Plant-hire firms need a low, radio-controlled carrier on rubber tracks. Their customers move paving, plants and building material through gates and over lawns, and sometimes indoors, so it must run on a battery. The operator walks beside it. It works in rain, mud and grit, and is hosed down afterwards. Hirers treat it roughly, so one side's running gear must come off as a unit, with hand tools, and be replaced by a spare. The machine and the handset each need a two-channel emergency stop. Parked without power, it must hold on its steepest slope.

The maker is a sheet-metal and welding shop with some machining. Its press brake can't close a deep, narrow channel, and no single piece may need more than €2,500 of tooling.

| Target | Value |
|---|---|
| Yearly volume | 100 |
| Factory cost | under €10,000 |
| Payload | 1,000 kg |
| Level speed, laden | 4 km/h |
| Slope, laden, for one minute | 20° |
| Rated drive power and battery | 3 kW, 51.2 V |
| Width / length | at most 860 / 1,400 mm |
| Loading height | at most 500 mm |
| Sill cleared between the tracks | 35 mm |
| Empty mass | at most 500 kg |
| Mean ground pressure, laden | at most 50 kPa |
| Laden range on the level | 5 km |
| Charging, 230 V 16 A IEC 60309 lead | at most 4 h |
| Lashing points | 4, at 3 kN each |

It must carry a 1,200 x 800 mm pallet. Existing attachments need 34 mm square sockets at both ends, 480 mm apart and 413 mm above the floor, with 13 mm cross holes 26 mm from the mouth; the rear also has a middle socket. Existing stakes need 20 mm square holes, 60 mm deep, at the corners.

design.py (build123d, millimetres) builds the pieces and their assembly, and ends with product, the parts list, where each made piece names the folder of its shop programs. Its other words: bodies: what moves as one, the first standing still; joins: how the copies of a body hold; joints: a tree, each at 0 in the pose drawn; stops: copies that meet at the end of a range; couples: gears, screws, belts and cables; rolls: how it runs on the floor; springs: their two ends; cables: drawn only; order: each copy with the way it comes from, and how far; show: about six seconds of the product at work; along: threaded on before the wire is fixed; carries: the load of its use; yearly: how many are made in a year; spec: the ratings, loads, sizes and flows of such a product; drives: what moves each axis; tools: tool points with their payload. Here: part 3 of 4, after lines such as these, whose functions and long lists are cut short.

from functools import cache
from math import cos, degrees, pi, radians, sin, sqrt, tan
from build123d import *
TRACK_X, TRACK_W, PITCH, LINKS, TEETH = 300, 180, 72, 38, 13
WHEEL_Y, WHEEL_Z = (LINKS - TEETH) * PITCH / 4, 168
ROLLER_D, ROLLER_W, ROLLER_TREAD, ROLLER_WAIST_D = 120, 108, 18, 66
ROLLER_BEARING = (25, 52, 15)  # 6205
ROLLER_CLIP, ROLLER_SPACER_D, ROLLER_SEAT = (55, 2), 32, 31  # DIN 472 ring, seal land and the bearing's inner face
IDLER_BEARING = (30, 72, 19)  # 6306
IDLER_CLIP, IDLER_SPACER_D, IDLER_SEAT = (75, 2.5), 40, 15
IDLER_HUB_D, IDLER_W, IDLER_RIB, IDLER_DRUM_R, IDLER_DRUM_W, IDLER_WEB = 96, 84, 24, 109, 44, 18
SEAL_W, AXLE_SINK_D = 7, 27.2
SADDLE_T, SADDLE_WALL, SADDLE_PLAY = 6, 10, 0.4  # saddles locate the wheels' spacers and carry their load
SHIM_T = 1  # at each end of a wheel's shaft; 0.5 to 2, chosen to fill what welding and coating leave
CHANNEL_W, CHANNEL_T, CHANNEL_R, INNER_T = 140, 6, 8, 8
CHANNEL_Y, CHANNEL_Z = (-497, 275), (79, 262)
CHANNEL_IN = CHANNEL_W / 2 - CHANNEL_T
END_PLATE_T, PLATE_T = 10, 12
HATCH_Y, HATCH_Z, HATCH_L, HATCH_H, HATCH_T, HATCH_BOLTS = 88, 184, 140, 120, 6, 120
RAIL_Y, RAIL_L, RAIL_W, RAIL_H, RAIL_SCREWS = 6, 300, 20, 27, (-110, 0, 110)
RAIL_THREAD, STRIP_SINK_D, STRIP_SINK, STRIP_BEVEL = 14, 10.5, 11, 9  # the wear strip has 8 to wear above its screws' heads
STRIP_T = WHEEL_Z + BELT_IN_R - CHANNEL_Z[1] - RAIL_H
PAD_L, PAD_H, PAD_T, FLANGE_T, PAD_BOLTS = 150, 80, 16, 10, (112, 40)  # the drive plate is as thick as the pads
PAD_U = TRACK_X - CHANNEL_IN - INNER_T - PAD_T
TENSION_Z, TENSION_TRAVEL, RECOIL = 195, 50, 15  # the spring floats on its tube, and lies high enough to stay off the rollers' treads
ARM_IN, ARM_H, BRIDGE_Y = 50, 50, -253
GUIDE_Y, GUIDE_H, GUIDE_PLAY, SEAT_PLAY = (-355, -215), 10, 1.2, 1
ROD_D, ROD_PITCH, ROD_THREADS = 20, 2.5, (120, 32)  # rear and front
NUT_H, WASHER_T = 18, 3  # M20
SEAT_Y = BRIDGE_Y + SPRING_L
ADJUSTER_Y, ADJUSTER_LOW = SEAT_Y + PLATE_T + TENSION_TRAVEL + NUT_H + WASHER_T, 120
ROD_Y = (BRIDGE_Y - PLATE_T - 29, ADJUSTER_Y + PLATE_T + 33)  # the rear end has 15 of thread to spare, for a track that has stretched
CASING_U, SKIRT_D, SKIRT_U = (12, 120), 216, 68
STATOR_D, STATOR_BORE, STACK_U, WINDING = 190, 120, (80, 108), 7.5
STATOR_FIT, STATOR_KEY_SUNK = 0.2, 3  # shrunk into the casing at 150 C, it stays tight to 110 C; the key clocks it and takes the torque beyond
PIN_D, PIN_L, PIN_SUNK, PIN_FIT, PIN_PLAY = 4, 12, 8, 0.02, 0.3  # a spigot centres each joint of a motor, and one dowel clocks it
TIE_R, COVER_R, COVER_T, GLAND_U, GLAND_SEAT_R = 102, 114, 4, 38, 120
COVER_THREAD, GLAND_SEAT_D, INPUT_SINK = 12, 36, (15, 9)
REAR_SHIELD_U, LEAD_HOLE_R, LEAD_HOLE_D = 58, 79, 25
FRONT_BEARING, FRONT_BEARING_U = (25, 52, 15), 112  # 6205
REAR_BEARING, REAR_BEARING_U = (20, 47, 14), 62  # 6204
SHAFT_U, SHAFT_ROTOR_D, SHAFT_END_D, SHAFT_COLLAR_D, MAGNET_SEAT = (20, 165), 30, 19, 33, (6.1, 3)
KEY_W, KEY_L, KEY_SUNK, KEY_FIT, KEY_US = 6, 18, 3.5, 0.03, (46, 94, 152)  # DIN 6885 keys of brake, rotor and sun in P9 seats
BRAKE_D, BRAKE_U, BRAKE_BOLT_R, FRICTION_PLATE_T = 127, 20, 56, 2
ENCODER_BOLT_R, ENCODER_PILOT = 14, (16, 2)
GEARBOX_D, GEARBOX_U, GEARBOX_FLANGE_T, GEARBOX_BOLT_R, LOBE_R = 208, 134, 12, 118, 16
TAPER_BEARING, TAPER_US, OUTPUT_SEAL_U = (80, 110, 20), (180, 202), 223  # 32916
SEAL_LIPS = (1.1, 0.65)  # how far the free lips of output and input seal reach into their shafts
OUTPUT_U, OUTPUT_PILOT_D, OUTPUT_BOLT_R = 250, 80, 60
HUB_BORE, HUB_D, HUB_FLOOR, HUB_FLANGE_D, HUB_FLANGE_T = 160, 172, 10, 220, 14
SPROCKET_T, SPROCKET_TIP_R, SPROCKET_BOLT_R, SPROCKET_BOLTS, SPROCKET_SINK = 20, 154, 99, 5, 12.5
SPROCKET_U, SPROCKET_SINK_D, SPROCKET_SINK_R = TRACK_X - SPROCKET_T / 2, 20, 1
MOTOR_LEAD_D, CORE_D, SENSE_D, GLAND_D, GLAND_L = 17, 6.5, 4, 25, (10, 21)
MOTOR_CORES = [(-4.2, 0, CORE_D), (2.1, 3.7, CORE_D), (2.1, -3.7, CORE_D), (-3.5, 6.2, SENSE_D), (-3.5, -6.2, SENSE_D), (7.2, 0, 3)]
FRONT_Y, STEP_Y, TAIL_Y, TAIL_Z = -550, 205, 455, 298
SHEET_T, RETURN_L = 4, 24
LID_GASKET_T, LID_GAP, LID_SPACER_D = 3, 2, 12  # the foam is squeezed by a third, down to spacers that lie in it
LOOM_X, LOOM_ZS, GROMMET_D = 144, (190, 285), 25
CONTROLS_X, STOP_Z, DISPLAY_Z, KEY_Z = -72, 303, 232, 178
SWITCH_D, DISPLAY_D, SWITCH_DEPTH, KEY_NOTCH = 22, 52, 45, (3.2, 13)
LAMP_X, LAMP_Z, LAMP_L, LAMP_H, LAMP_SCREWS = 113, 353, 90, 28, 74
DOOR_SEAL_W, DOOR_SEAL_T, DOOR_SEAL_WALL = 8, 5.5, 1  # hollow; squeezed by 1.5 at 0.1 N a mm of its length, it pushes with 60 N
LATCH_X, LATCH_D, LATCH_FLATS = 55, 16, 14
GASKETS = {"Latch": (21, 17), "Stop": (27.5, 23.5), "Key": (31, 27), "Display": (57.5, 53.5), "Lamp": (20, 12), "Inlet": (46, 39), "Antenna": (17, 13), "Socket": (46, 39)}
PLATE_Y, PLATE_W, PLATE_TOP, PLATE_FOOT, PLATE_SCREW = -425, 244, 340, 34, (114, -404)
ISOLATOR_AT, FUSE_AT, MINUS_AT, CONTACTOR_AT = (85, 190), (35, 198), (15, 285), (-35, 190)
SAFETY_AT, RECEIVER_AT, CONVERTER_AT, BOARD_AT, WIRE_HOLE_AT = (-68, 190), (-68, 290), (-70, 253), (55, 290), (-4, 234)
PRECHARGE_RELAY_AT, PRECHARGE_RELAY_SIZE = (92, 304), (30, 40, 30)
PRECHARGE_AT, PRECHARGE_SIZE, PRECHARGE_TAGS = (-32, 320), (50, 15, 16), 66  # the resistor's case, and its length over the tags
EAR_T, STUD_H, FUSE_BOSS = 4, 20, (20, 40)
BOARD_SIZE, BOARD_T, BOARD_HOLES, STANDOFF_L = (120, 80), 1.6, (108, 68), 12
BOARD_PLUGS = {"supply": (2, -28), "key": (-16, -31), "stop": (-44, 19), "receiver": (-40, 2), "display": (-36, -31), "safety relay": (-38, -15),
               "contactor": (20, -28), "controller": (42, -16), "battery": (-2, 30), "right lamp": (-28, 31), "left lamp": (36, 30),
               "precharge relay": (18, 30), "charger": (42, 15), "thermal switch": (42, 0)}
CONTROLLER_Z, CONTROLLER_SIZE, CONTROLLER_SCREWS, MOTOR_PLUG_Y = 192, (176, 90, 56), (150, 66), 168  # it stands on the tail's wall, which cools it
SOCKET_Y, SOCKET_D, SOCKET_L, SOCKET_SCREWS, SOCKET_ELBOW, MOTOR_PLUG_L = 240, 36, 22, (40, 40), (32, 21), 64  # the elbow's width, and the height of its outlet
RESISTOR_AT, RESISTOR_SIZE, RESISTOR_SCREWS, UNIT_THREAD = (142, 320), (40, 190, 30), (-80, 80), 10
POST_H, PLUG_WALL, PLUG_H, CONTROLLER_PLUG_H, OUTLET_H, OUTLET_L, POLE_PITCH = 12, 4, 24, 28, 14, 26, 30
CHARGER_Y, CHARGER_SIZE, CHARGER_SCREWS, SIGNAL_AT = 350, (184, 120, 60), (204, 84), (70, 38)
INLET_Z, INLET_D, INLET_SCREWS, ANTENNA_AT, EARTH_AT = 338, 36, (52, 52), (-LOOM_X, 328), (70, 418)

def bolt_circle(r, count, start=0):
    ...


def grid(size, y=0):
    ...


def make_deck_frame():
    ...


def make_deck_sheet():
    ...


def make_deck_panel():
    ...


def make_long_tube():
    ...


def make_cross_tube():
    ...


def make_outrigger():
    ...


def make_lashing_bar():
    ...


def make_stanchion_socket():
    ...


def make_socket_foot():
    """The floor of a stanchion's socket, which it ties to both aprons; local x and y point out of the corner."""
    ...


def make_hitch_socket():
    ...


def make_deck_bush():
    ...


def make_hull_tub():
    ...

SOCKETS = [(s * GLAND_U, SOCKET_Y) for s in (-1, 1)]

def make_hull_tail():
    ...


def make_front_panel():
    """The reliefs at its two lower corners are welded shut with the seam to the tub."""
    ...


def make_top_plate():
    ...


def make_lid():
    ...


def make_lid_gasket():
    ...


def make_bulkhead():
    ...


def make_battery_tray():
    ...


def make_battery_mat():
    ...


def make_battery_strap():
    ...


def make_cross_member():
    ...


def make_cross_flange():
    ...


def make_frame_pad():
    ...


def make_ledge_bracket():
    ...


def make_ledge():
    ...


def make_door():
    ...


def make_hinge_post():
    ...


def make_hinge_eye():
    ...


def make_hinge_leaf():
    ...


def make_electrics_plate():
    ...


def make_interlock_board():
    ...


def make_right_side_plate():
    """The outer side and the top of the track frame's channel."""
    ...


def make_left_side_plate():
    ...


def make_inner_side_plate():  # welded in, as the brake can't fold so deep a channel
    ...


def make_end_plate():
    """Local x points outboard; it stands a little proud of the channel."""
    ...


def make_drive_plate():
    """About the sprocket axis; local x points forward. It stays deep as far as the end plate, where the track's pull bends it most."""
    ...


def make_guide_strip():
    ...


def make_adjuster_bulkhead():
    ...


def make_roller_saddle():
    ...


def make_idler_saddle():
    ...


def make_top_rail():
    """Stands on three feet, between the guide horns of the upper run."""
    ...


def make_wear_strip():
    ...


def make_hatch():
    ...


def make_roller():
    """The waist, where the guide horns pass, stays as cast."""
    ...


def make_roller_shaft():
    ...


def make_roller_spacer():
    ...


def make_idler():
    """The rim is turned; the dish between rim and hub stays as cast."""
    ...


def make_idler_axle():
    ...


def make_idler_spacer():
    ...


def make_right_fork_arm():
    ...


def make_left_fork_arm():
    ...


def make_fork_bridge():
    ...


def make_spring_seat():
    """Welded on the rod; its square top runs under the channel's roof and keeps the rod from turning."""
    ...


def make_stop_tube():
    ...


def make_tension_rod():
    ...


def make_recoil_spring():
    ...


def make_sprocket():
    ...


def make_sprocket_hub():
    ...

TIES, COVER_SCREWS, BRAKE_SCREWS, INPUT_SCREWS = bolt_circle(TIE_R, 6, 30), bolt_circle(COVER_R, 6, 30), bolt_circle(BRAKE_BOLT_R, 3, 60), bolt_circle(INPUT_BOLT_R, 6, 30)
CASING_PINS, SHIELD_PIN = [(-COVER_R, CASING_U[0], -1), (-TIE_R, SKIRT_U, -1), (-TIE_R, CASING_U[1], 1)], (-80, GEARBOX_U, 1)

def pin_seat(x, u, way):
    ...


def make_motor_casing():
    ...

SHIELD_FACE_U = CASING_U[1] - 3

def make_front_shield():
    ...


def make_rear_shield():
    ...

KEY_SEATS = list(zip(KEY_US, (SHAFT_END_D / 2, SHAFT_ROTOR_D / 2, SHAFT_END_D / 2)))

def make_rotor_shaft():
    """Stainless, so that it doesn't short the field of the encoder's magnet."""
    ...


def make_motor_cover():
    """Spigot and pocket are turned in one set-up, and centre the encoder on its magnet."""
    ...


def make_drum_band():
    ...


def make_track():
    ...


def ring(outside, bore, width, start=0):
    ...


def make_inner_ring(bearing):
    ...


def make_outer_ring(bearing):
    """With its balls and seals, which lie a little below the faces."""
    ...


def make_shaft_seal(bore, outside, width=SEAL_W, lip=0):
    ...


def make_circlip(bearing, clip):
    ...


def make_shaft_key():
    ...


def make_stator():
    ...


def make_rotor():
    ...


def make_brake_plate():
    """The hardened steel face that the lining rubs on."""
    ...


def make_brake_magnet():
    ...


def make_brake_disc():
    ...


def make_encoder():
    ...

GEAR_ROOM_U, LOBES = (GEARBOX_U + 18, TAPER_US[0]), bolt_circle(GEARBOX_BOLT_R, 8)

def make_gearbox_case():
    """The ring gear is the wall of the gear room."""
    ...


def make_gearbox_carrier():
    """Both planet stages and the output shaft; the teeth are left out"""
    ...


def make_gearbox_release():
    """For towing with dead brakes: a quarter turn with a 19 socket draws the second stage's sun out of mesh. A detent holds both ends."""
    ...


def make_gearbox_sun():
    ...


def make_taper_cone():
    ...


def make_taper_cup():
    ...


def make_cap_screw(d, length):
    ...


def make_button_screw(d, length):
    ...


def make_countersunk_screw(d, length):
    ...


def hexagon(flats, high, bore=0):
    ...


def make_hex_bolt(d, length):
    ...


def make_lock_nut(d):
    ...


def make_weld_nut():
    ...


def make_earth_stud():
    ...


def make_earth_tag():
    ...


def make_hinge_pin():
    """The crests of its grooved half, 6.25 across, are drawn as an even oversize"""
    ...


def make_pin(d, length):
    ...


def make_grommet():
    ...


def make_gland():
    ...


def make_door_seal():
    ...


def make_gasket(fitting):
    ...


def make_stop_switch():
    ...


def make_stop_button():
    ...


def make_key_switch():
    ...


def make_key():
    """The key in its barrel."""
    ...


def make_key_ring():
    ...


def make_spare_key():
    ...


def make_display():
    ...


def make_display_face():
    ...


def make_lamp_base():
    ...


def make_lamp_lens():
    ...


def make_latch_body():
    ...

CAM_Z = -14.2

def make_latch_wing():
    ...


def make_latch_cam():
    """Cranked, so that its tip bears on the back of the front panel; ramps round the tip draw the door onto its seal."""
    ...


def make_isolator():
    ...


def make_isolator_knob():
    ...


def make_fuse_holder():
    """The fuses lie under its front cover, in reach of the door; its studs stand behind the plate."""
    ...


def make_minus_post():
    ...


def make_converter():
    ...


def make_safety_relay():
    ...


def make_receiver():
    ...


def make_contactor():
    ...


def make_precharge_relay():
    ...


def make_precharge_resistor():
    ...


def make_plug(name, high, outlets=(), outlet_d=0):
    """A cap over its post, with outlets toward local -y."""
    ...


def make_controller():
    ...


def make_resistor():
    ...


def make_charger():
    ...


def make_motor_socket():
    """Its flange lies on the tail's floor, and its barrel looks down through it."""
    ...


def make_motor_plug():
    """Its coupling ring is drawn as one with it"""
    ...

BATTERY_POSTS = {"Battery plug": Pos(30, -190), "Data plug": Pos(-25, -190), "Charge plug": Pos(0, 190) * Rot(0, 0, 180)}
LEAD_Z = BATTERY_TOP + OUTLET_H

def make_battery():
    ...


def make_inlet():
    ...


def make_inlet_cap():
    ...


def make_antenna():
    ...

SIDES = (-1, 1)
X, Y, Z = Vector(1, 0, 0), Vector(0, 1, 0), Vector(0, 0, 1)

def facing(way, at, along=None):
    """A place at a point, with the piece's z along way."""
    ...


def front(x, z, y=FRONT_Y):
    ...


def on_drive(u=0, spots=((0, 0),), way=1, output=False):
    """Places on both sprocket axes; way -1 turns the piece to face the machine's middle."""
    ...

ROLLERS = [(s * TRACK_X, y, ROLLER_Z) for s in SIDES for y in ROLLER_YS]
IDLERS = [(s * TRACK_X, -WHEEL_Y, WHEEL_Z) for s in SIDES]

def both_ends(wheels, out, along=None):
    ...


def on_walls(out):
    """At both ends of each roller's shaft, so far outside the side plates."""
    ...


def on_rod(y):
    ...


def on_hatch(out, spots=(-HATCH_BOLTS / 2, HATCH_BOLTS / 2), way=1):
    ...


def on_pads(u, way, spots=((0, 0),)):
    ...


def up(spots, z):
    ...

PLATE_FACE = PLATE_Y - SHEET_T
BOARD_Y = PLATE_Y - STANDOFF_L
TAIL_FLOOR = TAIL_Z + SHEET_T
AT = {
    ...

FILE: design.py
    "End plate": [facing(-s * Y, (s * TRACK_X, CHANNEL_Y[1] + END_PLATE_T / 2, 0), s * X) for s in SIDES],
    "Drive plate": [facing(-X, (s * (PAD_U + PAD_T / 2), WHEEL_Y, WHEEL_Z), -Y) for s in SIDES],
    "Frame pad": on_pads(PAD_U, 1), "Frame dowel": on_pads(PAD_U - FLANGE_T, 1),
    "Frame washer": on_pads(PAD_U - FLANGE_T, -1, grid(PAD_BOLTS)), "Frame bolt": on_pads(PAD_U - FLANGE_T - 2.5, -1, grid(PAD_BOLTS)),
    "Guide strip": [Pos(s * TRACK_X + e * (CHANNEL_IN - PLATE_T / 2), sum(GUIDE_Y) / 2, TENSION_Z + k * (ARM_H / 2 + GUIDE_H / 2) + max(k, 0) * GUIDE_PLAY - 0.05) for s in SIDES for e in (-1, 1) for k in (-1, 1)],
    "Roller saddle": both_ends(ROLLERS, CHANNEL_IN - SADDLE_T, Z), "Adjuster bulkhead": on_rod(ADJUSTER_Y), "Top rail": [facing(X, (s * TRACK_X, RAIL_Y, CHANNEL_Z[1])) for s in SIDES],
    "Wear strip": [Pos(s * TRACK_X, RAIL_Y, CHANNEL_Z[1] + RAIL_H) * Rot(0, 0, 90) for s in SIDES],
    "Strip screw": up([(s * TRACK_X, RAIL_Y + y) for s in SIDES for y in RAIL_SCREWS], CHANNEL_Z[1] + RAIL_H + STRIP_T - STRIP_SINK),
    "Hatch": on_hatch(0, (0,)), "Hatch nut": on_hatch(-CHANNEL_T, way=-1), "Hatch washer": on_hatch(HATCH_T), "Hatch bolt": on_hatch(HATCH_T + 1.6),
    "Track": [Pos(s * TRACK_X, 0, WHEEL_Z) for s in SIDES],

    "Roller": [facing(X, p) for p in ROLLERS], "Roller shaft": [facing(X, p) for p in ROLLERS], "Roller circlip": both_ends(ROLLERS, ROLLER_SEAT - ROLLER_CLIP[1]),
    "Roller inner ring": both_ends(ROLLERS, ROLLER_SEAT), "Roller outer ring": both_ends(ROLLERS, ROLLER_SEAT),
    "Roller spacer": both_ends(ROLLERS, ROLLER_SEAT + ROLLER_BEARING[2]), "Roller seal": both_ends(ROLLERS, ROLLER_W / 2 - SEAL_W - 0.5),
    "Roller shim": both_ends(ROLLERS, CHANNEL_IN - SHIM_T), "Roller washer": on_walls(0), "Roller bolt": on_walls(3),
    "Idler": [facing(X, p) for p in IDLERS], "Idler axle": [facing(X, p) for p in IDLERS], "Idler circlip": both_ends(IDLERS, IDLER_SEAT - IDLER_CLIP[1]),
    "Idler inner ring": both_ends(IDLERS, IDLER_SEAT), "Idler outer ring": both_ends(IDLERS, IDLER_SEAT),
    "Idler spacer": both_ends(IDLERS, IDLER_SEAT + IDLER_BEARING[2]), "Idler seal": both_ends(IDLERS, IDLER_W / 2 - SEAL_W - 0.5),
    "Idler saddle": both_ends(IDLERS, ARM_IN - SADDLE_T), "Idler shim": both_ends(IDLERS, ARM_IN - SHIM_T), "Idler screw": both_ends(IDLERS, ARM_IN + PLATE_T - 0.16),
    "Right fork arm": [facing(X, (s * TRACK_X - ARM_IN - PLATE_T / 2, 0, 0)) for s in SIDES], "Left fork arm": [facing(X, (s * TRACK_X + ARM_IN + PLATE_T / 2, 0, 0)) for s in SIDES],
    "Fork bridge": on_rod(BRIDGE_Y - PLATE_T), "Stop tube": on_rod(BRIDGE_Y), "Recoil spring": on_rod(BRIDGE_Y), "Tension rod": on_rod(ROD_Y[1]), "Spring seat": on_rod(SEAT_Y),
    "Preload washer": on_rod(BRIDGE_Y - PLATE_T - WASHER_T), "Preload nut": [front(s * TRACK_X, TENSION_Z, BRIDGE_Y - PLATE_T - WASHER_T) for s in SIDES],
    "Tension washer": [p for pair in zip(on_rod(ADJUSTER_Y - WASHER_T), on_rod(ADJUSTER_Y + PLATE_T)) for p in pair],
    "Tension nut": on_rod(ADJUSTER_Y - WASHER_T - NUT_H), "Tension lock nut": on_rod(ADJUSTER_Y + PLATE_T + WASHER_T),

    "Gearbox case": on_drive(), "Gearbox carrier": on_drive(output=True), "Gearbox release": on_drive(output=True), "Gearbox sun": on_drive(),
    "Taper cone": [p for pair in zip(on_drive(TAPER_US[0]), on_drive(TAPER_US[1] + TAPER_BEARING[2], way=-1)) for p in pair],
    "Taper cup": [p for pair in zip(on_drive(TAPER_US[0]), on_drive(TAPER_US[1] + TAPER_BEARING[2], way=-1)) for p in pair],
    "Output seal": on_drive(OUTPUT_SEAL_U), "Input seal": on_drive(GEARBOX_U + 11, way=-1),
    "Gearbox screw": on_drive(PAD_U - GEARBOX_FLANGE_T, LOBES, -1),
    "Sprocket hub": on_drive(output=True), "Hub screw": on_drive(OUTPUT_U + HUB_FLOOR, bolt_circle(OUTPUT_BOLT_R, 8, 22.5), output=True),
    "Sprocket": on_drive(SPROCKET_U, output=True), "Sprocket screw": on_drive(SPROCKET_U + SPROCKET_T - SPROCKET_SINK, bolt_circle(SPROCKET_BOLT_R, SPROCKET_BOLTS), output=True),
    "Front shield": on_drive(), "Shield screw": on_drive(SHIELD_FACE_U + INPUT_SINK[1], INPUT_SCREWS, -1),
    "Rotor shaft": on_drive(), "Rotor": on_drive(), "Encoder magnet": on_drive(SHAFT_U[0]),
    "Shaft key": [p * Pos(r - KEY_SUNK, 0, u) for p in on_drive() for u, r in KEY_SEATS],
    **{f"{end} {race} ring": [facing(s * X, (s * u, WHEEL_Y, WHEEL_Z), -Y) for s in SIDES] for end, u in (("Front", FRONT_BEARING_U), ("Rear", REAR_BEARING_U)) for race in ("inner", "outer")},
    "Motor casing": on_drive(), "Stator": on_drive(), "Rear shield": on_drive(), "Tie screw": on_drive(REAR_SHIELD_U, TIES, -1),
    "Stator key": on_drive(sum(STACK_U) / 2, [(STATOR_D / 2 - STATOR_KEY_SUNK, 0)]),
    "Motor dowel": [p * Location(pin_seat(*pin)) * Pos(0, 0, -PIN_SUNK) for p in on_drive() for pin in (SHIELD_PIN, *CASING_PINS)],
    "Brake plate": on_drive(), "Brake magnet": on_drive(), "Brake disc": on_drive(), "Brake screw": on_drive(BRAKE_U, BRAKE_SCREWS, -1),

    "Motor cover": on_drive(CASING_U[0] - COVER_T), "Cover screw": on_drive(CASING_U[0] - COVER_T, COVER_SCREWS, -1),
    "Encoder": on_drive(CASING_U[0]), "Encoder screw": on_drive(CASING_U[0] + 6, bolt_circle(ENCODER_BOLT_R, 2, 90)),
    "Motor gland": [p * Rot(0, 90, 0) for p in on_drive(GLAND_U, [(GLAND_SEAT_R, 0)])],
    "Drum band": [facing(X, (0, WHEEL_Y, WHEEL_Z))],
}
SEALED = dict(zip(GASKETS, ("Latch body", "Stop switch", "Key switch", "Display", "Lamp base", "Inlet", "Antenna", "Motor socket")))
AT |= {f"{fitting} gasket": AT[piece] for fitting, piece in SEALED.items()}


def placed(name, piece):
    return [place * piece for place in AT[name]]


if __name__ == "__main__":
    assembly = Compound(children=[
        *placed("Hull tub", make_hull_tub()),  # Hull tub
        *placed("Hull tail", make_hull_tail()),  # Hull tail
        *placed("Front panel", make_front_panel()),  # Front panel
        *placed("Top plate", make_top_plate()),  # Top plate
        *placed("Bulkhead", make_bulkhead()),  # Bulkhead
        *placed("Battery tray", make_battery_tray()),  # Battery tray
        *placed("Battery mat", make_battery_mat()),  # Battery mat
        *placed("Cross member", make_cross_member()),  # Cross member
        *placed("Cross flange", make_cross_flange()),  # Cross flange
        *placed("Ledge bracket", make_ledge_bracket()),  # Ledge bracket
        *placed("Ledge", make_ledge()),  # Ledge
        *placed("Ledge bolt", make_hex_bolt(8, 25)),  # Ledge bolt
        *placed("Ledge nut", make_lock_nut(8)),  # Ledge nut
        *placed("Lid gasket", make_lid_gasket()),  # Lid gasket
        *placed("Lid spacer", ring(LID_SPACER_D, 6.4, LID_GAP)),  # Lid spacer
        *placed("Lid", make_lid()),  # Lid
        *placed("Lid screw", make_button_screw(6, 12)),  # Lid screw
        *placed("Door", make_door()),  # Door
        *placed("Door seal", make_door_seal()),  # Door seal
        *placed("Hinge post", make_hinge_post()),  # Hinge post
        *placed("Hinge eye", make_hinge_eye()),  # Hinge eye
        *placed("Hinge leaf", make_hinge_leaf()),  # Hinge leaf
        *placed("Hinge pin", make_hinge_pin()),  # Hinge pin
        *placed("Latch body", make_latch_body()),  # Latch body
        *placed("Latch gasket", make_gasket("Latch")),  # Latch gasket
        *placed("Latch wing", make_latch_wing()),  # Latch wing
        *placed("Latch cam", make_latch_cam()),  # Latch cam
        *placed("Latch nut", hexagon(20, 3.5, LATCH_D)),  # Latch nut
        *placed("Latch screw", make_cap_screw(4, 8)),  # Latch screw
        *placed("Stop disc", ring(60, SWITCH_D + 0.5, 1)),  # Stop disc
        *placed("Stop switch", make_stop_switch()),  # Stop switch
        *placed("Stop gasket", make_gasket("Stop")),  # Stop gasket
        *placed("Stop button", make_stop_button()),  # Stop button
        *placed("Key switch", make_key_switch()),  # Key switch
        *placed("Key gasket", make_gasket("Key")),  # Key gasket
        *placed("Key", make_key()),  # Key
        *placed("Key ring", make_key_ring()),  # Key ring
        *placed("Spare key", make_spare_key()),  # Spare key
        *placed("Switch nut", hexagon(28, 5, SWITCH_D)),  # Switch nut
        *placed("Display", make_display()),  # Display
        *placed("Display gasket", make_gasket("Display")),  # Display gasket
        *placed("Display face", make_display_face()),  # Display face
        *placed("Display nut", ring(62, DISPLAY_D, 8)),  # Display nut
        *placed("Lamp base", make_lamp_base()),  # Lamp base
        *placed("Lamp gasket", make_gasket("Lamp")),  # Lamp gasket
        *placed("Lamp lens", make_lamp_lens()),  # Lamp lens
        *placed("Lamp screw", make_button_screw(4, 10)),  # Lamp screw
        *placed("Electrics plate", make_electrics_plate()),  # Electrics plate
        *placed("Plate washer", ring(10, 5.3, 1)),  # Plate washer
        *placed("Plate screw", make_cap_screw(5, 10)),  # Plate screw
        *placed("Isolator", make_isolator()),  # Isolator
        *placed("Isolator knob", make_isolator_knob()),  # Isolator knob
        *placed("Converter", make_converter()),  # Converter
        *placed("Safety relay", make_safety_relay()),  # Safety relay
        *placed("Receiver", make_receiver()),  # Receiver
        *placed("Fuse holder", make_fuse_holder()),  # Fuse holder
        *placed("Minus post", make_minus_post()),  # Minus post
        *placed("Contactor", make_contactor()),  # Contactor
        *placed("Precharge relay", make_precharge_relay()),  # Precharge relay
        *placed("Precharge resistor", make_precharge_resistor()),  # Precharge resistor
        *placed("Unit screw", make_cap_screw(4, 8)),  # Unit screw
        *placed("Standoff", ring(4.2, 3, STANDOFF_L)),  # Standoff
        *placed("Interlock board", make_interlock_board()),  # Interlock board
        *placed("Board screw", make_cap_screw(3, 8)),  # Board screw
        *placed("Grommet", make_grommet()),  # Grommet
        *placed("Battery", make_battery()),  # Battery
        *placed("Battery plug", make_plug("Battery plug", PLUG_H, (-POLE_PITCH / 2, POLE_PITCH / 2), 15)),  # Battery plug
        *placed("Data plug", make_plug("Data plug", PLUG_H, (0,), 9)),  # Data plug
        *placed("Charge plug", make_plug("Charge plug", PLUG_H, (0,), 13)),  # Charge plug
        *placed("Battery strap", make_battery_strap()),  # Battery strap
        *placed("Strap screw", make_cap_screw(8, 16)),  # Strap screw
        *placed("Strap nut", make_weld_nut()),  # Strap nut
        *placed("Controller", make_controller()),  # Controller
        *placed("Controller screw", make_cap_screw(5, 12)),  # Controller screw
        *placed("Controller plug", make_plug("Controller plug", CONTROLLER_PLUG_H)),  # Controller plug
        *placed("Braking resistor", make_resistor()),  # Braking resistor
        *placed("Resistor screw", make_cap_screw(5, 12)),  # Resistor screw
        *placed("Sealing washer", ring(10, 5.3, 1)),  # Sealing washer
        *placed("Charger", make_charger()),  # Charger
        *placed("Signal plug", make_plug("Signal plug", PLUG_H)),  # Signal plug
        *placed("Charger screw", make_cap_screw(4, 8)),  # Charger screw
        *placed("Earth stud", make_earth_stud()),  # Earth stud
        *placed("Earth tag", make_earth_tag()),  # Earth tag
        *placed("Earth nut", make_lock_nut(6)),  # Earth nut
        *placed("Inlet", make_inlet()),  # Inlet
        *placed("Inlet gasket", make_gasket("Inlet")),  # Inlet gasket
        *placed("Inlet cap", make_inlet_cap()),  # Inlet cap
        *placed("Inlet screw", make_button_screw(4, 10)),  # Inlet screw
        *placed("Antenna", make_antenna()),  # Antenna
        *placed("Antenna gasket", make_gasket("Antenna")),  # Antenna gasket
        *placed("Antenna nut", hexagon(18, 6, 12)),  # Antenna nut
        *placed("Motor socket", make_motor_socket()),  # Motor socket
        *placed("Socket gasket", make_gasket("Socket")),  # Socket gasket
        *placed("Socket screw", make_cap_screw(4, 8)),  # Socket screw
        *placed("Motor plug", make_motor_plug()),  # Motor plug
        *placed("Deck frame", make_deck_frame()),  # Deck frame
        *placed("Deck sheet", make_deck_sheet()),  # Deck sheet
        *placed("Deck panel", make_deck_panel()),  # Deck panel
        *placed("Long tube", make_long_tube()),  # Long tube
        *placed("Cross tube", make_cross_tube()),  # Cross tube
        *placed("Hitch socket", make_hitch_socket()),  # Hitch socket
        *placed("Outrigger", make_outrigger()),  # Outrigger
        *placed("Lashing bar", make_lashing_bar()),  # Lashing bar
        *placed("Stanchion socket", make_stanchion_socket()),  # Stanchion socket
        *placed("Socket foot", make_socket_foot()),  # Socket foot
        *placed("Rim nut", make_weld_nut()),  # Rim nut
        *placed("Deck bush", make_deck_bush()),  # Deck bush
        *placed("Deck bolt", make_cap_screw(12, 65)),  # Deck bolt
        *placed("Panel screw", make_countersunk_screw(8, 30)),  # Panel screw
        *placed("Panel nut", make_lock_nut(8)),  # Panel nut
        *placed("Right side plate", make_right_side_plate()),  # Right side plate
        *placed("Left side plate", make_left_side_plate()),  # Left side plate
        *placed("Inner side plate", make_inner_side_plate()),  # Inner side plate
        *placed("End plate", make_end_plate()),  # End plate
        *placed("Drive plate", make_drive_plate()),  # Drive plate
        *placed("Frame pad", make_frame_pad()),  # Frame pad
        *placed("Frame dowel", make_pin(12, 24)),  # Frame dowel
        *placed("Frame washer", ring(24, 13, 2.5)),  # Frame washer
        *placed("Frame bolt", make_hex_bolt(12, 25)),  # Frame bolt
        *placed("Guide strip", make_guide_strip()),  # Guide strip
        *placed("Roller saddle", make_roller_saddle()),  # Roller saddle
        *placed("Adjuster bulkhead", make_adjuster_bulkhead()),  # Adjuster bulkhead
        *placed("Top rail", make_top_rail()),  # Top rail
        *placed("Wear strip", make_wear_strip()),  # Wear strip
        *placed("Strip screw", make_button_screw(5, 16)),  # Strip screw
        *placed("Hatch", make_hatch()),  # Hatch
        *placed("Hatch nut", make_weld_nut()),  # Hatch nut
        *placed("Hatch washer", ring(16, 8.4, 1.6)),  # Hatch washer
        *placed("Hatch bolt", make_hex_bolt(8, 20)),  # Hatch bolt
        *placed("Track", make_track()),  # Track
        *placed("Roller", make_roller()),  # Roller
        *placed("Roller shaft", make_roller_shaft()),  # Roller shaft
        *placed("Roller circlip", make_circlip(ROLLER_BEARING, ROLLER_CLIP)),  # Roller circlip
        *placed("Roller inner ring", make_inner_ring(ROLLER_BEARING)),  # Roller inner ring
        *placed("Roller outer ring", make_outer_ring(ROLLER_BEARING)),  # Roller outer ring
        *placed("Roller spacer", make_roller_spacer()),  # Roller spacer
        *placed("Roller seal", make_shaft_seal(ROLLER_SPACER_D, ROLLER_BEARING[1])),  # Roller seal
        *placed("Roller shim", ring(ROLLER_SPACER_D, 13, SHIM_T)),  # Roller shim
        *placed("Roller washer", ring(37, 13, 3)),  # Roller washer
        *placed("Roller bolt", make_hex_bolt(12, 30)),  # Roller bolt
        *placed("Idler", make_idler()),  # Idler
        *placed("Idler axle", make_idler_axle()),  # Idler axle
        *placed("Idler circlip", make_circlip(IDLER_BEARING, IDLER_CLIP)),  # Idler circlip
        *placed("Idler inner ring", make_inner_ring(IDLER_BEARING)),  # Idler inner ring
        *placed("Idler outer ring", make_outer_ring(IDLER_BEARING)),  # Idler outer ring
        *placed("Idler spacer", make_idler_spacer()),  # Idler spacer
        *placed("Idler seal", make_shaft_seal(IDLER_SPACER_D, IDLER_BEARING[1])),  # Idler seal
        *placed("Idler saddle", make_idler_saddle()),  # Idler saddle
        *placed("Idler shim", ring(IDLER_SPACER_D, 13, SHIM_T)),  # Idler shim
        *placed("Idler screw", make_countersunk_screw(12, 30)),  # Idler screw
        *placed("Right fork arm", make_right_fork_arm()),  # Right fork arm
        *placed("Left fork arm", make_left_fork_arm()),  # Left fork arm
        *placed("Fork bridge", make_fork_bridge()),  # Fork bridge
        *placed("Stop tube", make_stop_tube()),  # Stop tube
        *placed("Recoil spring", make_recoil_spring()),  # Recoil spring
        *placed("Tension rod", make_tension_rod()),  # Tension rod
        *placed("Spring seat", make_spring_seat()),  # Spring seat
        *placed("Preload washer", ring(37, 21, WASHER_T)),  # Preload washer
        *placed("Preload nut", make_lock_nut(ROD_D)),  # Preload nut
        *placed("Tension washer", ring(37, 21, WASHER_T)),  # Tension washer
        *placed("Tension nut", hexagon(30, NUT_H, ROD_D)),  # Tension nut
        *placed("Tension lock nut", hexagon(30, 10, ROD_D)),  # Tension lock nut
        *placed("Gearbox case", make_gearbox_case()),  # Gearbox case
        *placed("Gearbox carrier", make_gearbox_carrier()),  # Gearbox carrier
        *placed("Gearbox release", make_gearbox_release()),  # Gearbox release
        *placed("Gearbox sun", make_gearbox_sun()),  # Gearbox sun
        *placed("Taper cone", make_taper_cone()),  # Taper cone
        *placed("Taper cup", make_taper_cup()),  # Taper cup
        *placed("Output seal", make_shaft_seal(100, 120, 8, SEAL_LIPS[0])),  # Output seal
        *placed("Input seal", make_shaft_seal(29, 40, 6, SEAL_LIPS[1])),  # Input seal
        *placed("Gearbox screw", make_cap_screw(12, 25)),  # Gearbox screw
        *placed("Sprocket hub", make_sprocket_hub()),  # Sprocket hub
        *placed("Hub screw", make_cap_screw(12, 25)),  # Hub screw
        *placed("Sprocket", make_sprocket()),  # Sprocket
        *placed("Sprocket screw", make_cap_screw(12, 20)),  # Sprocket screw
        *placed("Front shield", make_front_shield()),  # Front shield
        *placed("Shield screw", make_cap_screw(8, 20)),  # Shield screw
        *placed("Rotor shaft", make_rotor_shaft()),  # Rotor shaft
        *placed("Rotor", make_rotor()),  # Rotor
        *placed("Encoder magnet", make_pin(6, 3)),  # Encoder magnet
        *placed("Shaft key", make_shaft_key()),  # Shaft key
        *placed("Front inner ring", make_inner_ring(FRONT_BEARING)),  # Front inner ring
        *placed("Front outer ring", make_outer_ring(FRONT_BEARING)),  # Front outer ring
        *placed("Rear inner ring", make_inner_ring(REAR_BEARING)),  # Rear inner ring
        *placed("Rear outer ring", make_outer_ring(REAR_BEARING)),  # Rear outer ring
        *placed("Motor casing", make_motor_casing()),  # Motor casing
        *placed("Stator", make_stator()),  # Stator
        *placed("Stator key", make_shaft_key()),  # Stator key
        *placed("Motor dowel", make_pin(PIN_D, PIN_L)),  # Motor dowel
        *placed("Rear shield", make_rear_shield()),  # Rear shield
        *placed("Tie screw", make_cap_screw(6, 75)),  # Tie screw
        *placed("Brake plate", make_brake_plate()),  # Brake plate
        *placed("Brake magnet", make_brake_magnet()),  # Brake magnet
        *placed("Brake disc", make_brake_disc()),  # Brake disc
        *placed("Brake screw", make_cap_screw(6, 50)),  # Brake screw
        *placed("Motor cover", make_motor_cover()),  # Motor cover
        *placed("Cover screw", make_cap_screw(5, 14)),  # Cover screw
        *placed("Encoder", make_encoder()),  # Encoder
        *placed("Encoder screw", make_cap_screw(3, 10)),  # Encoder screw
        *placed("Motor gland", make_gland()),  # Motor gland
        *placed("Drum band", make_drum_band()),  # Drum band
    ])


def every(*names):
    return [f"{name}-{k + 1}" for name in names for k in range(len(AT[name]))]


def share(k, count, *names):
    """The kth of count equal shares of these pieces' copies."""
    return [copy for name in names for n in [len(AT[name]) // count] for copy in every(name)[k * n:(k + 1) * n]]


def joined(how, these, those):
    """Each copy of these to its own copy of those."""
    return [[a, those[k * len(those) // len(these)], how] for k, a in enumerate(these)]


def put(copies, way, travel):
    return {"put": copies, "from": tuple(way), "travel": travel}


def each(names, way, travel):
    return [put(every(name), way, travel) for name in names]


def cable(d, finish, corners, body="frame"):
    """A cable through corners, each rounded to a little over three diameters."""
    points = [Vector(p) for p in corners]
    ways = [(b - a).normalized() for a, b in zip(points, points[1:])]
    through = [(points[0], ways[0])]
    for p, a, b in zip(points[1:], ways, ways[1:]):
        reach = 3.2 * d * tan(radians(a.get_angle(b)) / 2)
        through += [(p - a * reach, a), (p + b * reach, b)]
    return {"d": d, "finish": finish, "through": [[body, [round(v, 2) for v in p], [round(v, 4) for v in w]] for p, w in through + [(points[-1], ways[-1])]]}


def plug_at(name):
    return (BOARD_AT[0] + BOARD_PLUGS[name][0], BOARD_Y - BOARD_T, BOARD_AT[1] + BOARD_PLUGS[name][1])


def to_board(name, start, y, d=4):
    """From a device's socket, across at y, into its plug on the board."""
    end = plug_at(name)
    return cable(d, "grey plastic", [start, (start[0], y, start[2]), (end[0], y, end[2]), end])


def motor_leads(k):
    """One sheathed lead hangs in a loop from the gland up to its plug, and its cores part inside the motor. A second leads from the socket to the controller."""
    place, (x, y), inside = on_drive()[k], SOCKETS[k], GLAND_SEAT_R - GLAND_L[0]

    def local(*points):
        return [(place * Pos(p)).position for p in points]

    start, sag = local((inside, 0, GLAND_U), (GLAND_SEAT_R + GLAND_L[1] + 13, 0, GLAND_U))
    outlet = TAIL_FLOOR + SOCKET_ELBOW[1]
    leads = [cable(MOTOR_LEAD_D, "black rubber", [start, sag, (x, y, sag.Z), (x, y, TAIL_Z - 4 - MOTOR_PLUG_L)]),
             cable(MOTOR_LEAD_D, "black rubber", [(x, y - SOCKET_ELBOW[0] / 2, outlet), (x, MOTOR_PLUG_Y, outlet), (x, MOTOR_PLUG_Y, CONTROLLER_TOP + CONTROLLER_PLUG_H)])]
    for j, (du, side, d) in enumerate(MOTOR_CORES):
        u, turn = GLAND_U + du, LEAD_HOLE_R + du
        if j == 3:  # brake
            way = [(sqrt((BRAKE_D / 2) ** 2 - side**2), side, u)]
        elif j == 4:  # encoder
            way = [(98, side, u), (76, side, CASING_U[0] + 4.5), (24, side, CASING_U[0] + 4.5)]
        else:  # three phases and the thermistor
            way = [(turn, side, u), (turn, side, STACK_U[0] - WINDING)]
        leads.append(cable(d, "black rubber", local((inside, side, u), *way)))
    return leads


STUD_Y, DEVICE_Y, UNIT_Y, UNIT_SIDE_Y = PLATE_Y + STUD_H, FRONT_Y + SWITCH_DEPTH, PLATE_FACE - 30, PLATE_FACE - 17
POWER_OUT, DATA_OUT, CHARGE_OUT = [(AT[name][0] * Pos(0, -OUTLET_L, OUTLET_H)).position for name in BATTERY_POSTS]
PLUS_X, MINUS_X = POWER_OUT.X + POLE_PITCH / 2, POWER_OUT.X - POLE_PITCH / 2
CONTROLLER_TOP, CONTROLLER_SIDE, TERMINAL_X = CONTROLLER_Z + CONTROLLER_SIZE[1] / 2, CONTROLLER_SIZE[0] / 2, 76
POWER_D, FEED_Z, COAX_Z = 10, LOOM_ZS[0] + 7.5, LOOM_ZS[1] + 7.5
PRECHARGE_Y, PRECHARGE_X = PLATE_Y + PRECHARGE_SIZE[2] / 2, PRECHARGE_RELAY_AT[0] - PRECHARGE_RELAY_SIZE[0] / 2
SIGNAL_OUT = (AT["Signal plug"][0] * Pos(0, 0, PLUG_H)).position
SIGNAL_Z, THERMAL_X, THERMAL_Z = LOOM_ZS[1] + 6.5, LOOM_X + 6, LOOM_ZS[1] - 3  # beside the controller's lead in the grommets
LANYARD = [((0, TAIL_Y + 57, INLET_Z - 30.5), (0.3, 0.5, -0.8)), ((22, TAIL_Y + 90, 284), (0.1, 0.5, -0.85)), ((0, TAIL_Y + 102, 258), (-1, 0, 0)),
           ((-38, TAIL_Y + 76, 292), (-0.2, -0.65, 0.7)), ((-27, TAIL_Y + 26, INLET_Z - 2), (0.8, -0.4, 0.3))]

# Rails and what they feed
#   51.2 V, 70 A (the controller draws 100 A at most): battery, with its own fuse > isolator > 125 A fuse > contactor > controller, in 25 mm2; back through the minus post.
#   51.2 V, 1.5 A each, through three 5 A fuses in the same holder, in 1.5 mm2: the converter, the feed for the brakes, and the precharge.
#   12 V, 1.7 A: converter > interlock board (3 A fuse) > key > one 2 A fuse for safety relay, receiver, display and the controller's logic, and one for both lamps.
#   Stop chain: two channels, each safety relay > a contact of the stop button > a stop contact of the receiver > safety relay, watched for cross faults.
#   The first also passes the braking resistor's thermal switch, the second the charger's interlock contact. Either one, or its pulled plug, drops the relay.
#   The relay closes only when the handset's start button is pressed and let go while the contactor's mirror contact is shut, so nothing restarts by itself.
#   Its three paths, each two force-guided contacts in series: the plus of both coils (contactor, precharge relay), the controller's enable, and the feed for the brakes.
#   That feed is the only supply of the controller's brake outputs, and has no way to its link: the motors can't keep the brakes open when it is cut.
#   Precharge: fuse > precharge relay > 47 ohm > the contactor's load stud, 1.2 A at most. The controller switches the minus of each coil: first the precharge relay,
#   then the contactor once its 4 mF link is within 3 V of the battery (0.6 s), and only then the brakes. A link that is still low after 1.5 s ends the start.
#   Each motor: three 10 mm2 phases from its channel of the controller (35 A, 120 A peak), brake (48 V, 0.6 A), encoder and thermistor, in one lead with a keyed plug.
#   Downhill: the battery keeps 10% (920 kJ) free, and tells the controller over CAN what it can take back. The controller's chopper burns the rest in the
#   braking resistor (70 A at 57 V), and the controller slows the carrier as battery and resistor near their limits, to a stop on the brakes if need be.
#   If the chopper fails short, the controller drops the contactor; failing that, the thermal switch does at 120 C, some 13 s and 42 kJ on.
#   CAN: battery, charger, display, receiver and controller meet on the board, where no two plugs are alike but the lamps'.
#   230 V, 4 A: inlet > charger > the battery's two-pole charge socket (58 V, 15 A). It gives only what the battery asks for over CAN, key on or off, and so stops at 90%.
#   Its interlock relay hangs on the mains ahead of its fuse and cut-out: the contact is open as long as the cord is live, charging or not.
#   The inlet's earth goes to the charger, and by a wire of its own to a stud on the hull.
CABLES = [
    cable(POWER_D, "red rubber", [(PLUS_X, POWER_OUT.Y, LEAD_Z), (PLUS_X, STUD_Y, LEAD_Z), (PLUS_X, STUD_Y, 300), (ISOLATOR_AT[0], STUD_Y, 250), (ISOLATOR_AT[0], STUD_Y, ISOLATOR_AT[1] + 22)]),
    cable(POWER_D, "copper", [(ISOLATOR_AT[0] - 22, STUD_Y, ISOLATOR_AT[1]), (FUSE_AT[0] + FUSE_BOSS[0] / 2, STUD_Y, ISOLATOR_AT[1])]),  # a link bar
    cable(POWER_D, "copper", [(FUSE_AT[0] - FUSE_BOSS[0] / 2, STUD_Y, CONTACTOR_AT[1]), (CONTACTOR_AT[0] + 28, STUD_Y, CONTACTOR_AT[1])]),  # a link bar
    cable(POWER_D, "red rubber", [(CONTACTOR_AT[0] - 28, STUD_Y, LOOM_ZS[0]), (-LOOM_X, STUD_Y, LOOM_ZS[0]), (-LOOM_X, MOTOR_PLUG_Y, LOOM_ZS[0]), (-CONTROLLER_SIDE, MOTOR_PLUG_Y, LOOM_ZS[0])]),
    cable(POWER_D, "black rubber", [(MINUS_X, POWER_OUT.Y, LEAD_Z), (MINUS_X, STUD_Y, LEAD_Z), (MINUS_X, STUD_Y, MINUS_AT[1] + 30)]),
    cable(POWER_D, "black rubber", [(MINUS_AT[0] - 12, STUD_Y, LOOM_ZS[1]), (-LOOM_X, STUD_Y, LOOM_ZS[1]), (-LOOM_X, MOTOR_PLUG_Y, LOOM_ZS[1]), (-TERMINAL_X, MOTOR_PLUG_Y, LOOM_ZS[1]), (-TERMINAL_X, MOTOR_PLUG_Y, CONTROLLER_TOP)]),
    cable(3, "red rubber", [(FUSE_AT[0], STUD_Y, FUSE_AT[1] + FUSE_BOSS[1] / 2), (FUSE_AT[0], STUD_Y, 247), (CONVERTER_AT[0] + 36, STUD_Y, 247)]),
    cable(3, "black rubber", [(MINUS_AT[0] - 12, STUD_Y, 265), (CONVERTER_AT[0] + 36, STUD_Y, 265)]),
    cable(3, "red rubber", [(FUSE_AT[0] - 15, UNIT_SIDE_Y, FEED_Z), (SAFETY_AT[0] + 36, UNIT_SIDE_Y, FEED_Z)]),
    cable(3, "red rubber", [(SAFETY_AT[0] - 36, UNIT_SIDE_Y, FEED_Z), (-LOOM_X, UNIT_SIDE_Y, FEED_Z), (-LOOM_X, 185, FEED_Z), (-CONTROLLER_SIDE, 185, FEED_Z)]),
    # Precharge: from its fuse to the relay, on to the resistor and the contactor's load stud; the relay's coil
    cable(3, "red rubber", [(FUSE_AT[0] + 7, PRECHARGE_Y, FUSE_AT[1] + FUSE_BOSS[1] / 2), (FUSE_AT[0] + 7, PRECHARGE_Y, 294), (PRECHARGE_X, PRECHARGE_Y, 294)]),
    cable(3, "red rubber", [(PRECHARGE_X, PRECHARGE_Y, PRECHARGE_AT[1]), (PRECHARGE_AT[0] + PRECHARGE_TAGS / 2, PRECHARGE_Y, PRECHARGE_AT[1])]),
    cable(3, "red rubber", [(PRECHARGE_AT[0] - PRECHARGE_TAGS / 2, PRECHARGE_Y, PRECHARGE_AT[1]), (-PLATE_W / 2, PRECHARGE_Y, PRECHARGE_AT[1]), (-PLATE_W / 2, PRECHARGE_Y, CONTACTOR_AT[1]),
                            (CONTACTOR_AT[0] - 28, PRECHARGE_Y, CONTACTOR_AT[1])]),
    cable(4, "grey plastic", [plug_at("precharge relay"), (plug_at("precharge relay")[0], -466, plug_at("precharge relay")[2]), (plug_at("precharge relay")[0], -466, LEAD_Z),
                              (PRECHARGE_RELAY_AT[0], STUD_Y, LEAD_Z), (PRECHARGE_RELAY_AT[0], STUD_Y, PRECHARGE_RELAY_AT[1] + PRECHARGE_RELAY_SIZE[1] / 2)]),
    cable(4, "grey plastic", [(CONVERTER_AT[0] + 36, STUD_Y, 238), (-7, STUD_Y, 238), (-7, -474, 238), (plug_at("supply")[0], -474, plug_at("supply")[2]), plug_at("supply")]),
    cable(5, "grey plastic", [plug_at("contactor"), (plug_at("contactor")[0], -467, plug_at("contactor")[2]), (-1, -467, 230), (-1, -400, 230), (CONTACTOR_AT[0] + 17, -400, CONTACTOR_AT[1] + 22)]),
    to_board("safety relay", (-50, UNIT_Y, 205), -484, 7),
    to_board("receiver", (-45, UNIT_Y, 280), -479, 6),
    to_board("stop", (CONTROLS_X, DEVICE_Y - 1, STOP_Z), -488, 5),
    to_board("key", (CONTROLS_X, DEVICE_Y, KEY_Z), -491),
    to_board("display", (CONTROLS_X, DEVICE_Y, DISPLAY_Z), -492),
    to_board("right lamp", (-LAMP_X, FRONT_Y + 8, LAMP_Z), -496),
    to_board("left lamp", (LAMP_X, FRONT_Y + 8, LAMP_Z), -496),
    cable(5, "grey plastic", [plug_at("battery"), (plug_at("battery")[0], -466, plug_at("battery")[2]), (DATA_OUT.X, -466, LEAD_Z), DATA_OUT]),
    cable(7, "grey plastic", [plug_at("controller"), (plug_at("controller")[0], -474, plug_at("controller")[2]), (LOOM_X, -474, LOOM_ZS[1]), (LOOM_X, MOTOR_PLUG_Y, LOOM_ZS[1]),
                              (TERMINAL_X, MOTOR_PLUG_Y, LOOM_ZS[1]), (TERMINAL_X, MOTOR_PLUG_Y, CONTROLLER_TOP)]),
    cable(9, "black rubber", [(TERMINAL_X, 188, CONTROLLER_TOP), (TERMINAL_X, 188, TAIL_FLOOR + 13), (RESISTOR_AT[0], 188, TAIL_FLOOR + 13), (RESISTOR_AT[0], RESISTOR_AT[1] - RESISTOR_SIZE[1] / 2, TAIL_FLOOR + 13)]),
    # The braking resistor's thermal switch; the charger's interlock contact and CAN
    cable(4, "grey plastic", [plug_at("thermal switch"), (plug_at("thermal switch")[0], -486, plug_at("thermal switch")[2]), (THERMAL_X, -486, THERMAL_Z), (THERMAL_X, 150, THERMAL_Z),
                              (RESISTOR_AT[0] + 13, 185, TAIL_FLOOR + 13), (RESISTOR_AT[0] + 13, RESISTOR_AT[1] - RESISTOR_SIZE[1] / 2, TAIL_FLOOR + 13)]),
    cable(5, "grey plastic", [plug_at("charger"), (plug_at("charger")[0], -474, plug_at("charger")[2]), (LOOM_X, -474, SIGNAL_Z), (LOOM_X, 155, SIGNAL_Z), (LOOM_X, 155, SIGNAL_OUT.Z),
                              (SIGNAL_OUT.X, 230, SIGNAL_OUT.Z), SIGNAL_OUT]),
    cable(3, "black rubber", [(RECEIVER_AT[0] - 36, UNIT_SIDE_Y, COAX_Z), (-LOOM_X, UNIT_SIDE_Y, COAX_Z), (-LOOM_X, 130, COAX_Z), (-LOOM_X, 230, ANTENNA_AT[1]), (-LOOM_X, TAIL_Y - 14, ANTENNA_AT[1])]),
    cable(8, "black rubber", [CHARGE_OUT, (CHARGE_OUT.X, CHARGER_Y - CHARGER_SIZE[1] / 2, LEAD_Z)]),
    cable(8, "black rubber", [(0, TAIL_Y - 16, INLET_Z), (0, CHARGER_Y + CHARGER_SIZE[1] / 2, INLET_Z)]),
    cable(3, "green plastic", [(10, TAIL_Y - 16, INLET_Z - 9), (10, EARTH_AT[1], INLET_Z - 9), (EARTH_AT[0] - 12, EARTH_AT[1], INLET_Z - 9), (EARTH_AT[0] - 12, EARTH_AT[1], TAIL_FLOOR + 2)]),
    {"d": 2.5, "finish": "light grey plastic", "through": [["frame", p, way] for p, way in LANYARD]},  # the cap's lanyard
    *motor_leads(0), *motor_leads(1),
]

GREY, YELLOW, BLACK, ZINC = "#3b3d42 paint", "#fdbb11 paint", "#17181a paint", "zinc steel"
STEEL, TOUGH, ALLOY, C45 = "mild steel S235", "structural steel S355", "aluminium 6061-T6", "steel C45"
MADE = {
    (STEEL, YELLOW): ["Deck frame", "Deck sheet", "Long tube", "Cross tube", "Hitch socket", "Outrigger", "Lashing bar", "Stanchion socket", "Socket foot", "Deck bush"],
    ("plywood", "#3f4147 paint"): ["Deck panel"],
    (STEEL, GREY): ["Hull tub", "Hull tail", "Front panel", "Top plate", "Bulkhead", "Battery tray", "Cross member", "Ledge bracket", "Ledge", "Door", "Hinge post",
                    "Hinge eye", "Hinge leaf", "End plate", "Guide strip", "Roller saddle", "Idler saddle", "Top rail", "Hatch", "Stop tube"],
    (TOUGH, GREY): ["Right side plate", "Left side plate", "Inner side plate", "Adjuster bulkhead", "Spring seat", "Cross flange", "Drive plate", "Frame pad",
                    "Right fork arm", "Left fork arm", "Fork bridge", "Tension rod"],
    (STEEL, ZINC): ["Electrics plate", "Battery strap"],
    ("rubber EPDM", "black rubber"): ["Drum band"],
    ("foam", "black rubber"): ["Battery mat", "Lid gasket"],  # closed-cell EPDM
    ("HDPE", "black plastic"): ["Wear strip"],
    (C45, BLACK): ["Sprocket"],
    (C45, ZINC): ["Roller shaft", "Roller spacer", "Idler axle", "Idler spacer"],
    ("stainless steel 304", "stainless steel"): ["Rotor shaft"],
    ("ductile iron", BLACK): ["Roller", "Idler", "Sprocket hub"],
    ("spring steel", ZINC): ["Recoil spring"],
    (ALLOY, BLACK): ["Motor casing", "Front shield", "Motor cover"],
    (ALLOY, GREY): ["Lid"],
    (ALLOY, "aluminium"): ["Rear shield"],
    ("FR4", "green"): ["Interlock board"],
}
# Screws in tapped holes and weld nuts go in with medium threadlocker, which also seals those that pass into the hull or a motor.
# The faces between gearbox, shields, casing and cover of a motor get flange sealant. Neither is drawn
STANDARD = {
    "ISO4762 M12x65": ["Deck bolt"], "ISO4762 M12x25": ["Gearbox screw", "Hub screw"], "ISO4762 M12x20": ["Sprocket screw"], "ISO4762 M8x20": ["Shield screw"], "ISO4762 M8x16": ["Strap screw"],
    "ISO4762 M6x75": ["Tie screw"], "ISO4762 M6x50": ["Brake screw"], "ISO4762 M5x10": ["Plate screw"], "ISO4762 M5x12": ["Controller screw", "Resistor screw"],
    "ISO4762 M5x14": ["Cover screw"], "ISO4762 M4x8": ["Unit screw", "Charger screw", "Socket screw", "Latch screw"], "ISO4762 M3x10": ["Encoder screw"], "ISO4762 M3x8": ["Board screw"],
    "ISO7380 M6x12": ["Lid screw"], "ISO7380 M5x16": ["Strip screw"], "ISO7380 M4x10": ["Lamp screw", "Inlet screw"], "ISO10642 M8x30": ["Panel screw"], "ISO10642 M12x30": ["Idler screw"],
    "ISO4017 M12x30": ["Roller bolt"], "ISO4017 M12x25": ["Frame bolt"], "ISO4017 M8x25": ["Ledge bolt"], "ISO4017 M8x20": ["Hatch bolt"],
    "ISO7040 M20": ["Preload nut"], "ISO7040 M8": ["Panel nut", "Ledge nut"], "ISO7040 M6": ["Earth nut"], "ISO4032 M20": ["Tension nut"], "ISO4035 M20": ["Tension lock nut"], "ISO4035 M12": ["Antenna nut"],
    "ISO7089 M20": ["Tension washer", "Preload washer"], "ISO7089 M12": ["Frame washer"], "ISO7089 M8": ["Hatch washer"], "ISO7089 M5": ["Plate washer"], "NYLON M5": ["Sealing washer"],
    "ISO2338 12x24": ["Frame dowel"], "ISO2338 4x12": ["Motor dowel"], "STANDOFF M3x12": ["Standoff"], "MAGNET 6x3": ["Encoder magnet"],  # magnetised across its diameter
    "BEARING 6205": ["Roller inner ring", "Roller outer ring", "Front inner ring", "Front outer ring"], "BEARING 6204": ["Rear inner ring", "Rear outer ring"],
}
PLATED = ("Panel screw", "Deck bolt", "Lamp screw", "Inlet screw", "Lid screw", "Gearbox screw", "Idler screw", "Strip screw", "Controller screw", "Resistor screw")


def thread(male, d, pitch, start, end, at=(0, 0)):
    return {"male": male, "d": d, "pitch": pitch, "from": [*at, start], "to": [*at, end]}


def bought(name, material, finish, grams, **more):
    return {"bought": name, "material": material, "finish": finish, "grams": grams, **more}


GEARBOX = "planetary wheel gearbox 50:1, two stages, 900 Nm, with taper roller bearings 32916 and a disconnect for towing"
BRAKE = "spring-applied disc brake 16 Nm 48 V 30 W, with steel friction plate"
MOTOR, LAMP, QUARTER_TURN = "frameless brushless motor 190 mm 48 V 1500 W, 5 Nm, 18 Nm peak, to 3600 rpm, with thermistor", "LED lamp 12 V 3 W", "quarter-turn wing latch 16 mm, IP65"
STOP, KEY_SWITCH, ISOLATOR, DISPLAY = "emergency stop switch 22 mm, latching, two break contacts", "key switch 22 mm 12 V 10 A", "battery isolator switch 60 V 200 A", "round CAN display 52 mm 12 V 1 W"
INLET, BEARING_6306 = "IEC 60309 inlet 230 V 16 A with cap", "ball bearing 6306-2RS"
PARALLEL_KEY = bought("parallel key DIN 6885 A 6 x 6 x 18", "steel", "steel", 5)
WELD_NUT = bought("weld nut DIN 929 M8", STEEL, GREY, 5, threads=[thread(False, 8, 1.25, -0.9, 6.5)])

BOUGHT = {
    "Track": bought("rubber track 180 x 72 x 38 with steel cord and cores", "rubber", "#2b2b2c rubber", 24000),
    "Gearbox case": bought(GEARBOX, "ductile iron", BLACK, 9000, threads=[thread(False, 8, 1.25, GEARBOX_U, GEARBOX_U + 16, p) for p in INPUT_SCREWS]),
    "Gearbox carrier": bought(GEARBOX, "steel", "blackened steel", 5500, threads=[thread(False, 12, 1.75, OUTPUT_U, OUTPUT_SEAL_U + 10, p) for p in bolt_circle(OUTPUT_BOLT_R, 8, 22.5)]),
    "Gearbox release": bought(GEARBOX, "steel", "blackened steel", 100), "Gearbox sun": bought(GEARBOX, "steel", "steel", 140), "Taper cone": bought(GEARBOX, "steel", "steel", 370), "Taper cup": bought(GEARBOX, "steel", "steel", 180),
    "Output seal": bought(GEARBOX, "rubber NBR", "black rubber", 50), "Input seal": bought(GEARBOX, "rubber NBR", "black rubber", 4),
    "Stator": bought(MOTOR, "steel", "copper", 3900), "Rotor": bought(MOTOR, "steel", "steel", 1500),
    "Brake magnet": bought(BRAKE, "steel", ZINC, 2200), "Brake disc": bought(BRAKE, "steel", "blackened steel", 250), "Brake plate": bought(BRAKE, "steel", "steel", 180),
    "Encoder": bought("magnetic encoder module 12 bit 5 V", "PBT-GF30", "black plastic", 15),
    "Shaft key": PARALLEL_KEY, "Stator key": PARALLEL_KEY,
    "Idler inner ring": bought(BEARING_6306, "steel", "steel", 110), "Idler outer ring": bought(BEARING_6306, "steel", "steel", 240),
    "Roller circlip": bought("circlip DIN 472 52 x 2", "spring steel", "blackened steel", 8, flexible=True), "Idler circlip": bought("circlip DIN 472 72 x 2.5", "spring steel", "blackened steel", 18, flexible=True),
    "Roller seal": bought("shaft seal 32 x 52 x 7", "rubber NBR", "black rubber", 12), "Idler seal": bought("shaft seal 40 x 72 x 7", "rubber NBR", "black rubber", 25),
    "Roller washer": bought("large washer ISO 7093 M12", "steel", ZINC, 22), "Lid spacer": bought("spacer washer 6.4 x 12 x 2", "steel", ZINC, 1.3),
    "Roller shim": bought("shim washer 13 x 32 x 1", "steel", ZINC, 5), "Idler shim": bought("shim washer 13 x 40 x 1", "steel", ZINC, 9),
    "Motor gland": bought("cable gland M25 for cables of 13 to 18", "PA6", "black plastic", 25, threads=[thread(True, GLAND_D, 1.5, 0, -GLAND_L[0])]),
    "Motor plug": bought("keyed hybrid motor plug M36, 3 x 120 A peak and 10 signal contacts, IP67", "zinc", "chrome", 190, threads=[thread(False, SOCKET_D, 2, 0, SOCKET_L - SHEET_T - 4)]),
    "Motor socket": bought("keyed hybrid flange socket M36, angled, with gasket, IP67", "zinc", "chrome", 210, threads=[thread(True, SOCKET_D, 2, -SHEET_T, -SOCKET_L)]),
    "Controller plug": bought("keyed hybrid motor plug, 3 x 120 A peak and 10 signal contacts, latching", "PA6", "black plastic", 50),
    "Door seal": bought("hollow D-profile seal 8 x 5.5, soft EPDM sponge, self-adhesive, 0.1 N/mm at 1.5 mm", "foam", "black rubber", 6, tube=DOOR_SEAL_T),
    "Hatch nut": WELD_NUT, "Strap nut": WELD_NUT, "Rim nut": {**WELD_NUT, "finish": YELLOW}, "Hinge pin": bought("grooved pin ISO 8741 6 x 40", "stainless steel 304", "stainless steel", 9),
    "Earth stud": bought("weld stud ISO 13918 PT M6 x 12", STEEL, "copper", 3, threads=[thread(True, 6, 1, 1, 12)]),
    "Grommet": bought("grommet 25 x 4", "rubber EPDM", "black rubber", 3),
    "Latch body": bought(QUARTER_TURN, "zinc", BLACK, 22, threads=[thread(True, LATCH_D, 1, 0, -14)]),
    "Latch wing": bought(QUARTER_TURN, "zinc", BLACK, 16, threads=[thread(False, 4, 0.7, CAM_Z - 2.8, CAM_Z + 9)]),
    "Latch cam": bought("latch cam 35 mm, cranked", "steel", ZINC, 11), "Latch nut": bought("thin nut M16 x 1", "steel", ZINC, 4, threads=[thread(False, LATCH_D, 1, 0, 3.5)]),
    "Stop switch": bought(STOP, "PA6", "black plastic", 40, threads=[thread(True, SWITCH_D, 1, 0, -18)]), "Stop button": bought(STOP, "PA6", "#e03020 plastic", 20),
    "Stop disc": bought("emergency stop backing disc 60 mm", "ABS", "#f8d000 plastic", 3),
    "Key switch": bought(KEY_SWITCH, "zinc", "chrome", 80, threads=[thread(True, SWITCH_D, 1, 0, -18)]), "Key": bought(KEY_SWITCH, "brass", "chrome", 30),
    "Key ring": bought("split ring 16 mm", "spring steel", "chrome", 0.6), "Spare key": bought("spare key", "brass", "chrome", 4),
    "Switch nut": bought("panel nut M22 x 1", "brass", "chrome", 8, threads=[thread(False, SWITCH_D, 1, 0, 5)]),
    "Display": bought(DISPLAY, "ABS", "black plastic", 80, threads=[thread(True, DISPLAY_D, 2, 0, -30)]), "Display face": bought(DISPLAY, "PC", "#c8c9cb plastic", 3),
    "Display nut": bought("ring nut M52 x 2", "PA6", "black plastic", 10, threads=[thread(False, DISPLAY_D, 2, 0, 8)]),
    "Lamp base": bought(LAMP, "aluminium", BLACK, 35), "Lamp lens": bought(LAMP, "PC", "#e8eaec plastic", 8),
    "Isolator": bought(ISOLATOR, "PA6-GF30", "black plastic", 260), "Isolator knob": bought(ISOLATOR, "PA6-GF30", "red plastic", 25),
    "Fuse holder": bought("through-panel fuse holder with one fuse 125 A and three 5 A, 80 V", "PA6-GF30", "black plastic", 140), "Minus post": bought("covered busbar post 150 A", "PA6-GF30", "black plastic", 90),
    "Contactor": bought("contactor 200 A, coil 12 V 4 W, with mirror contact", "PA6-GF30", "black plastic", 430),
    "Precharge relay": bought("sealed DC precharge relay 20 A, coil 12 V 3 W", "PA6-GF30", "black plastic", 60),
    "Precharge resistor": bought("wirewound precharge resistor 47 ohm 50 W in an aluminium case", "aluminium", "aluminium", 35),
    "Safety relay": bought("two-channel safety relay 12 V 2 W with monitored reset and three force-guided paths 60 V 3 A", "PA6", "yellow plastic", 170),
    "Converter": bought("DC-DC converter 48 V to 12 V 5 A, fused", "aluminium", "aluminium", 260), "Receiver": bought("radio receiver 12 V 2 W with CAN, two stop contacts and a start contact", "PA6", "grey plastic", 180),
    "Controller": bought("two-channel brushless motor controller 48 V, 2 x 120 A peak, with braking chopper, link monitor, two coil drivers and separately fed logic and brake outputs", "aluminium", "aluminium", 1800,
                         threads=[thread(False, 5, 0.8, 0, UNIT_THREAD, p) for p in grid(CONTROLLER_SCREWS)]),
    "Braking resistor": bought("braking resistor 0.8 ohm, 4 kW for 10 s, in an aluminium case with a thermal switch that opens at 120 C, on a lead of its own", "aluminium", "aluminium", 520,
                               threads=[thread(False, 5, 0.8, 0, UNIT_THREAD, (0, y)) for y in RESISTOR_SCREWS]),
    "Charger": bought("battery charger 230 V to 58 V 15 A, CAN-controlled, with mains fuse, thermal cut-out and a mains-present interlock contact", "aluminium", "aluminium", 2000),
    "Battery": bought("LiFePO4 battery 51.2 V 50 Ah with protection board (BMS), thermistor, main fuse and fused charge socket", "ABS", "#20344f plastic", 24000),
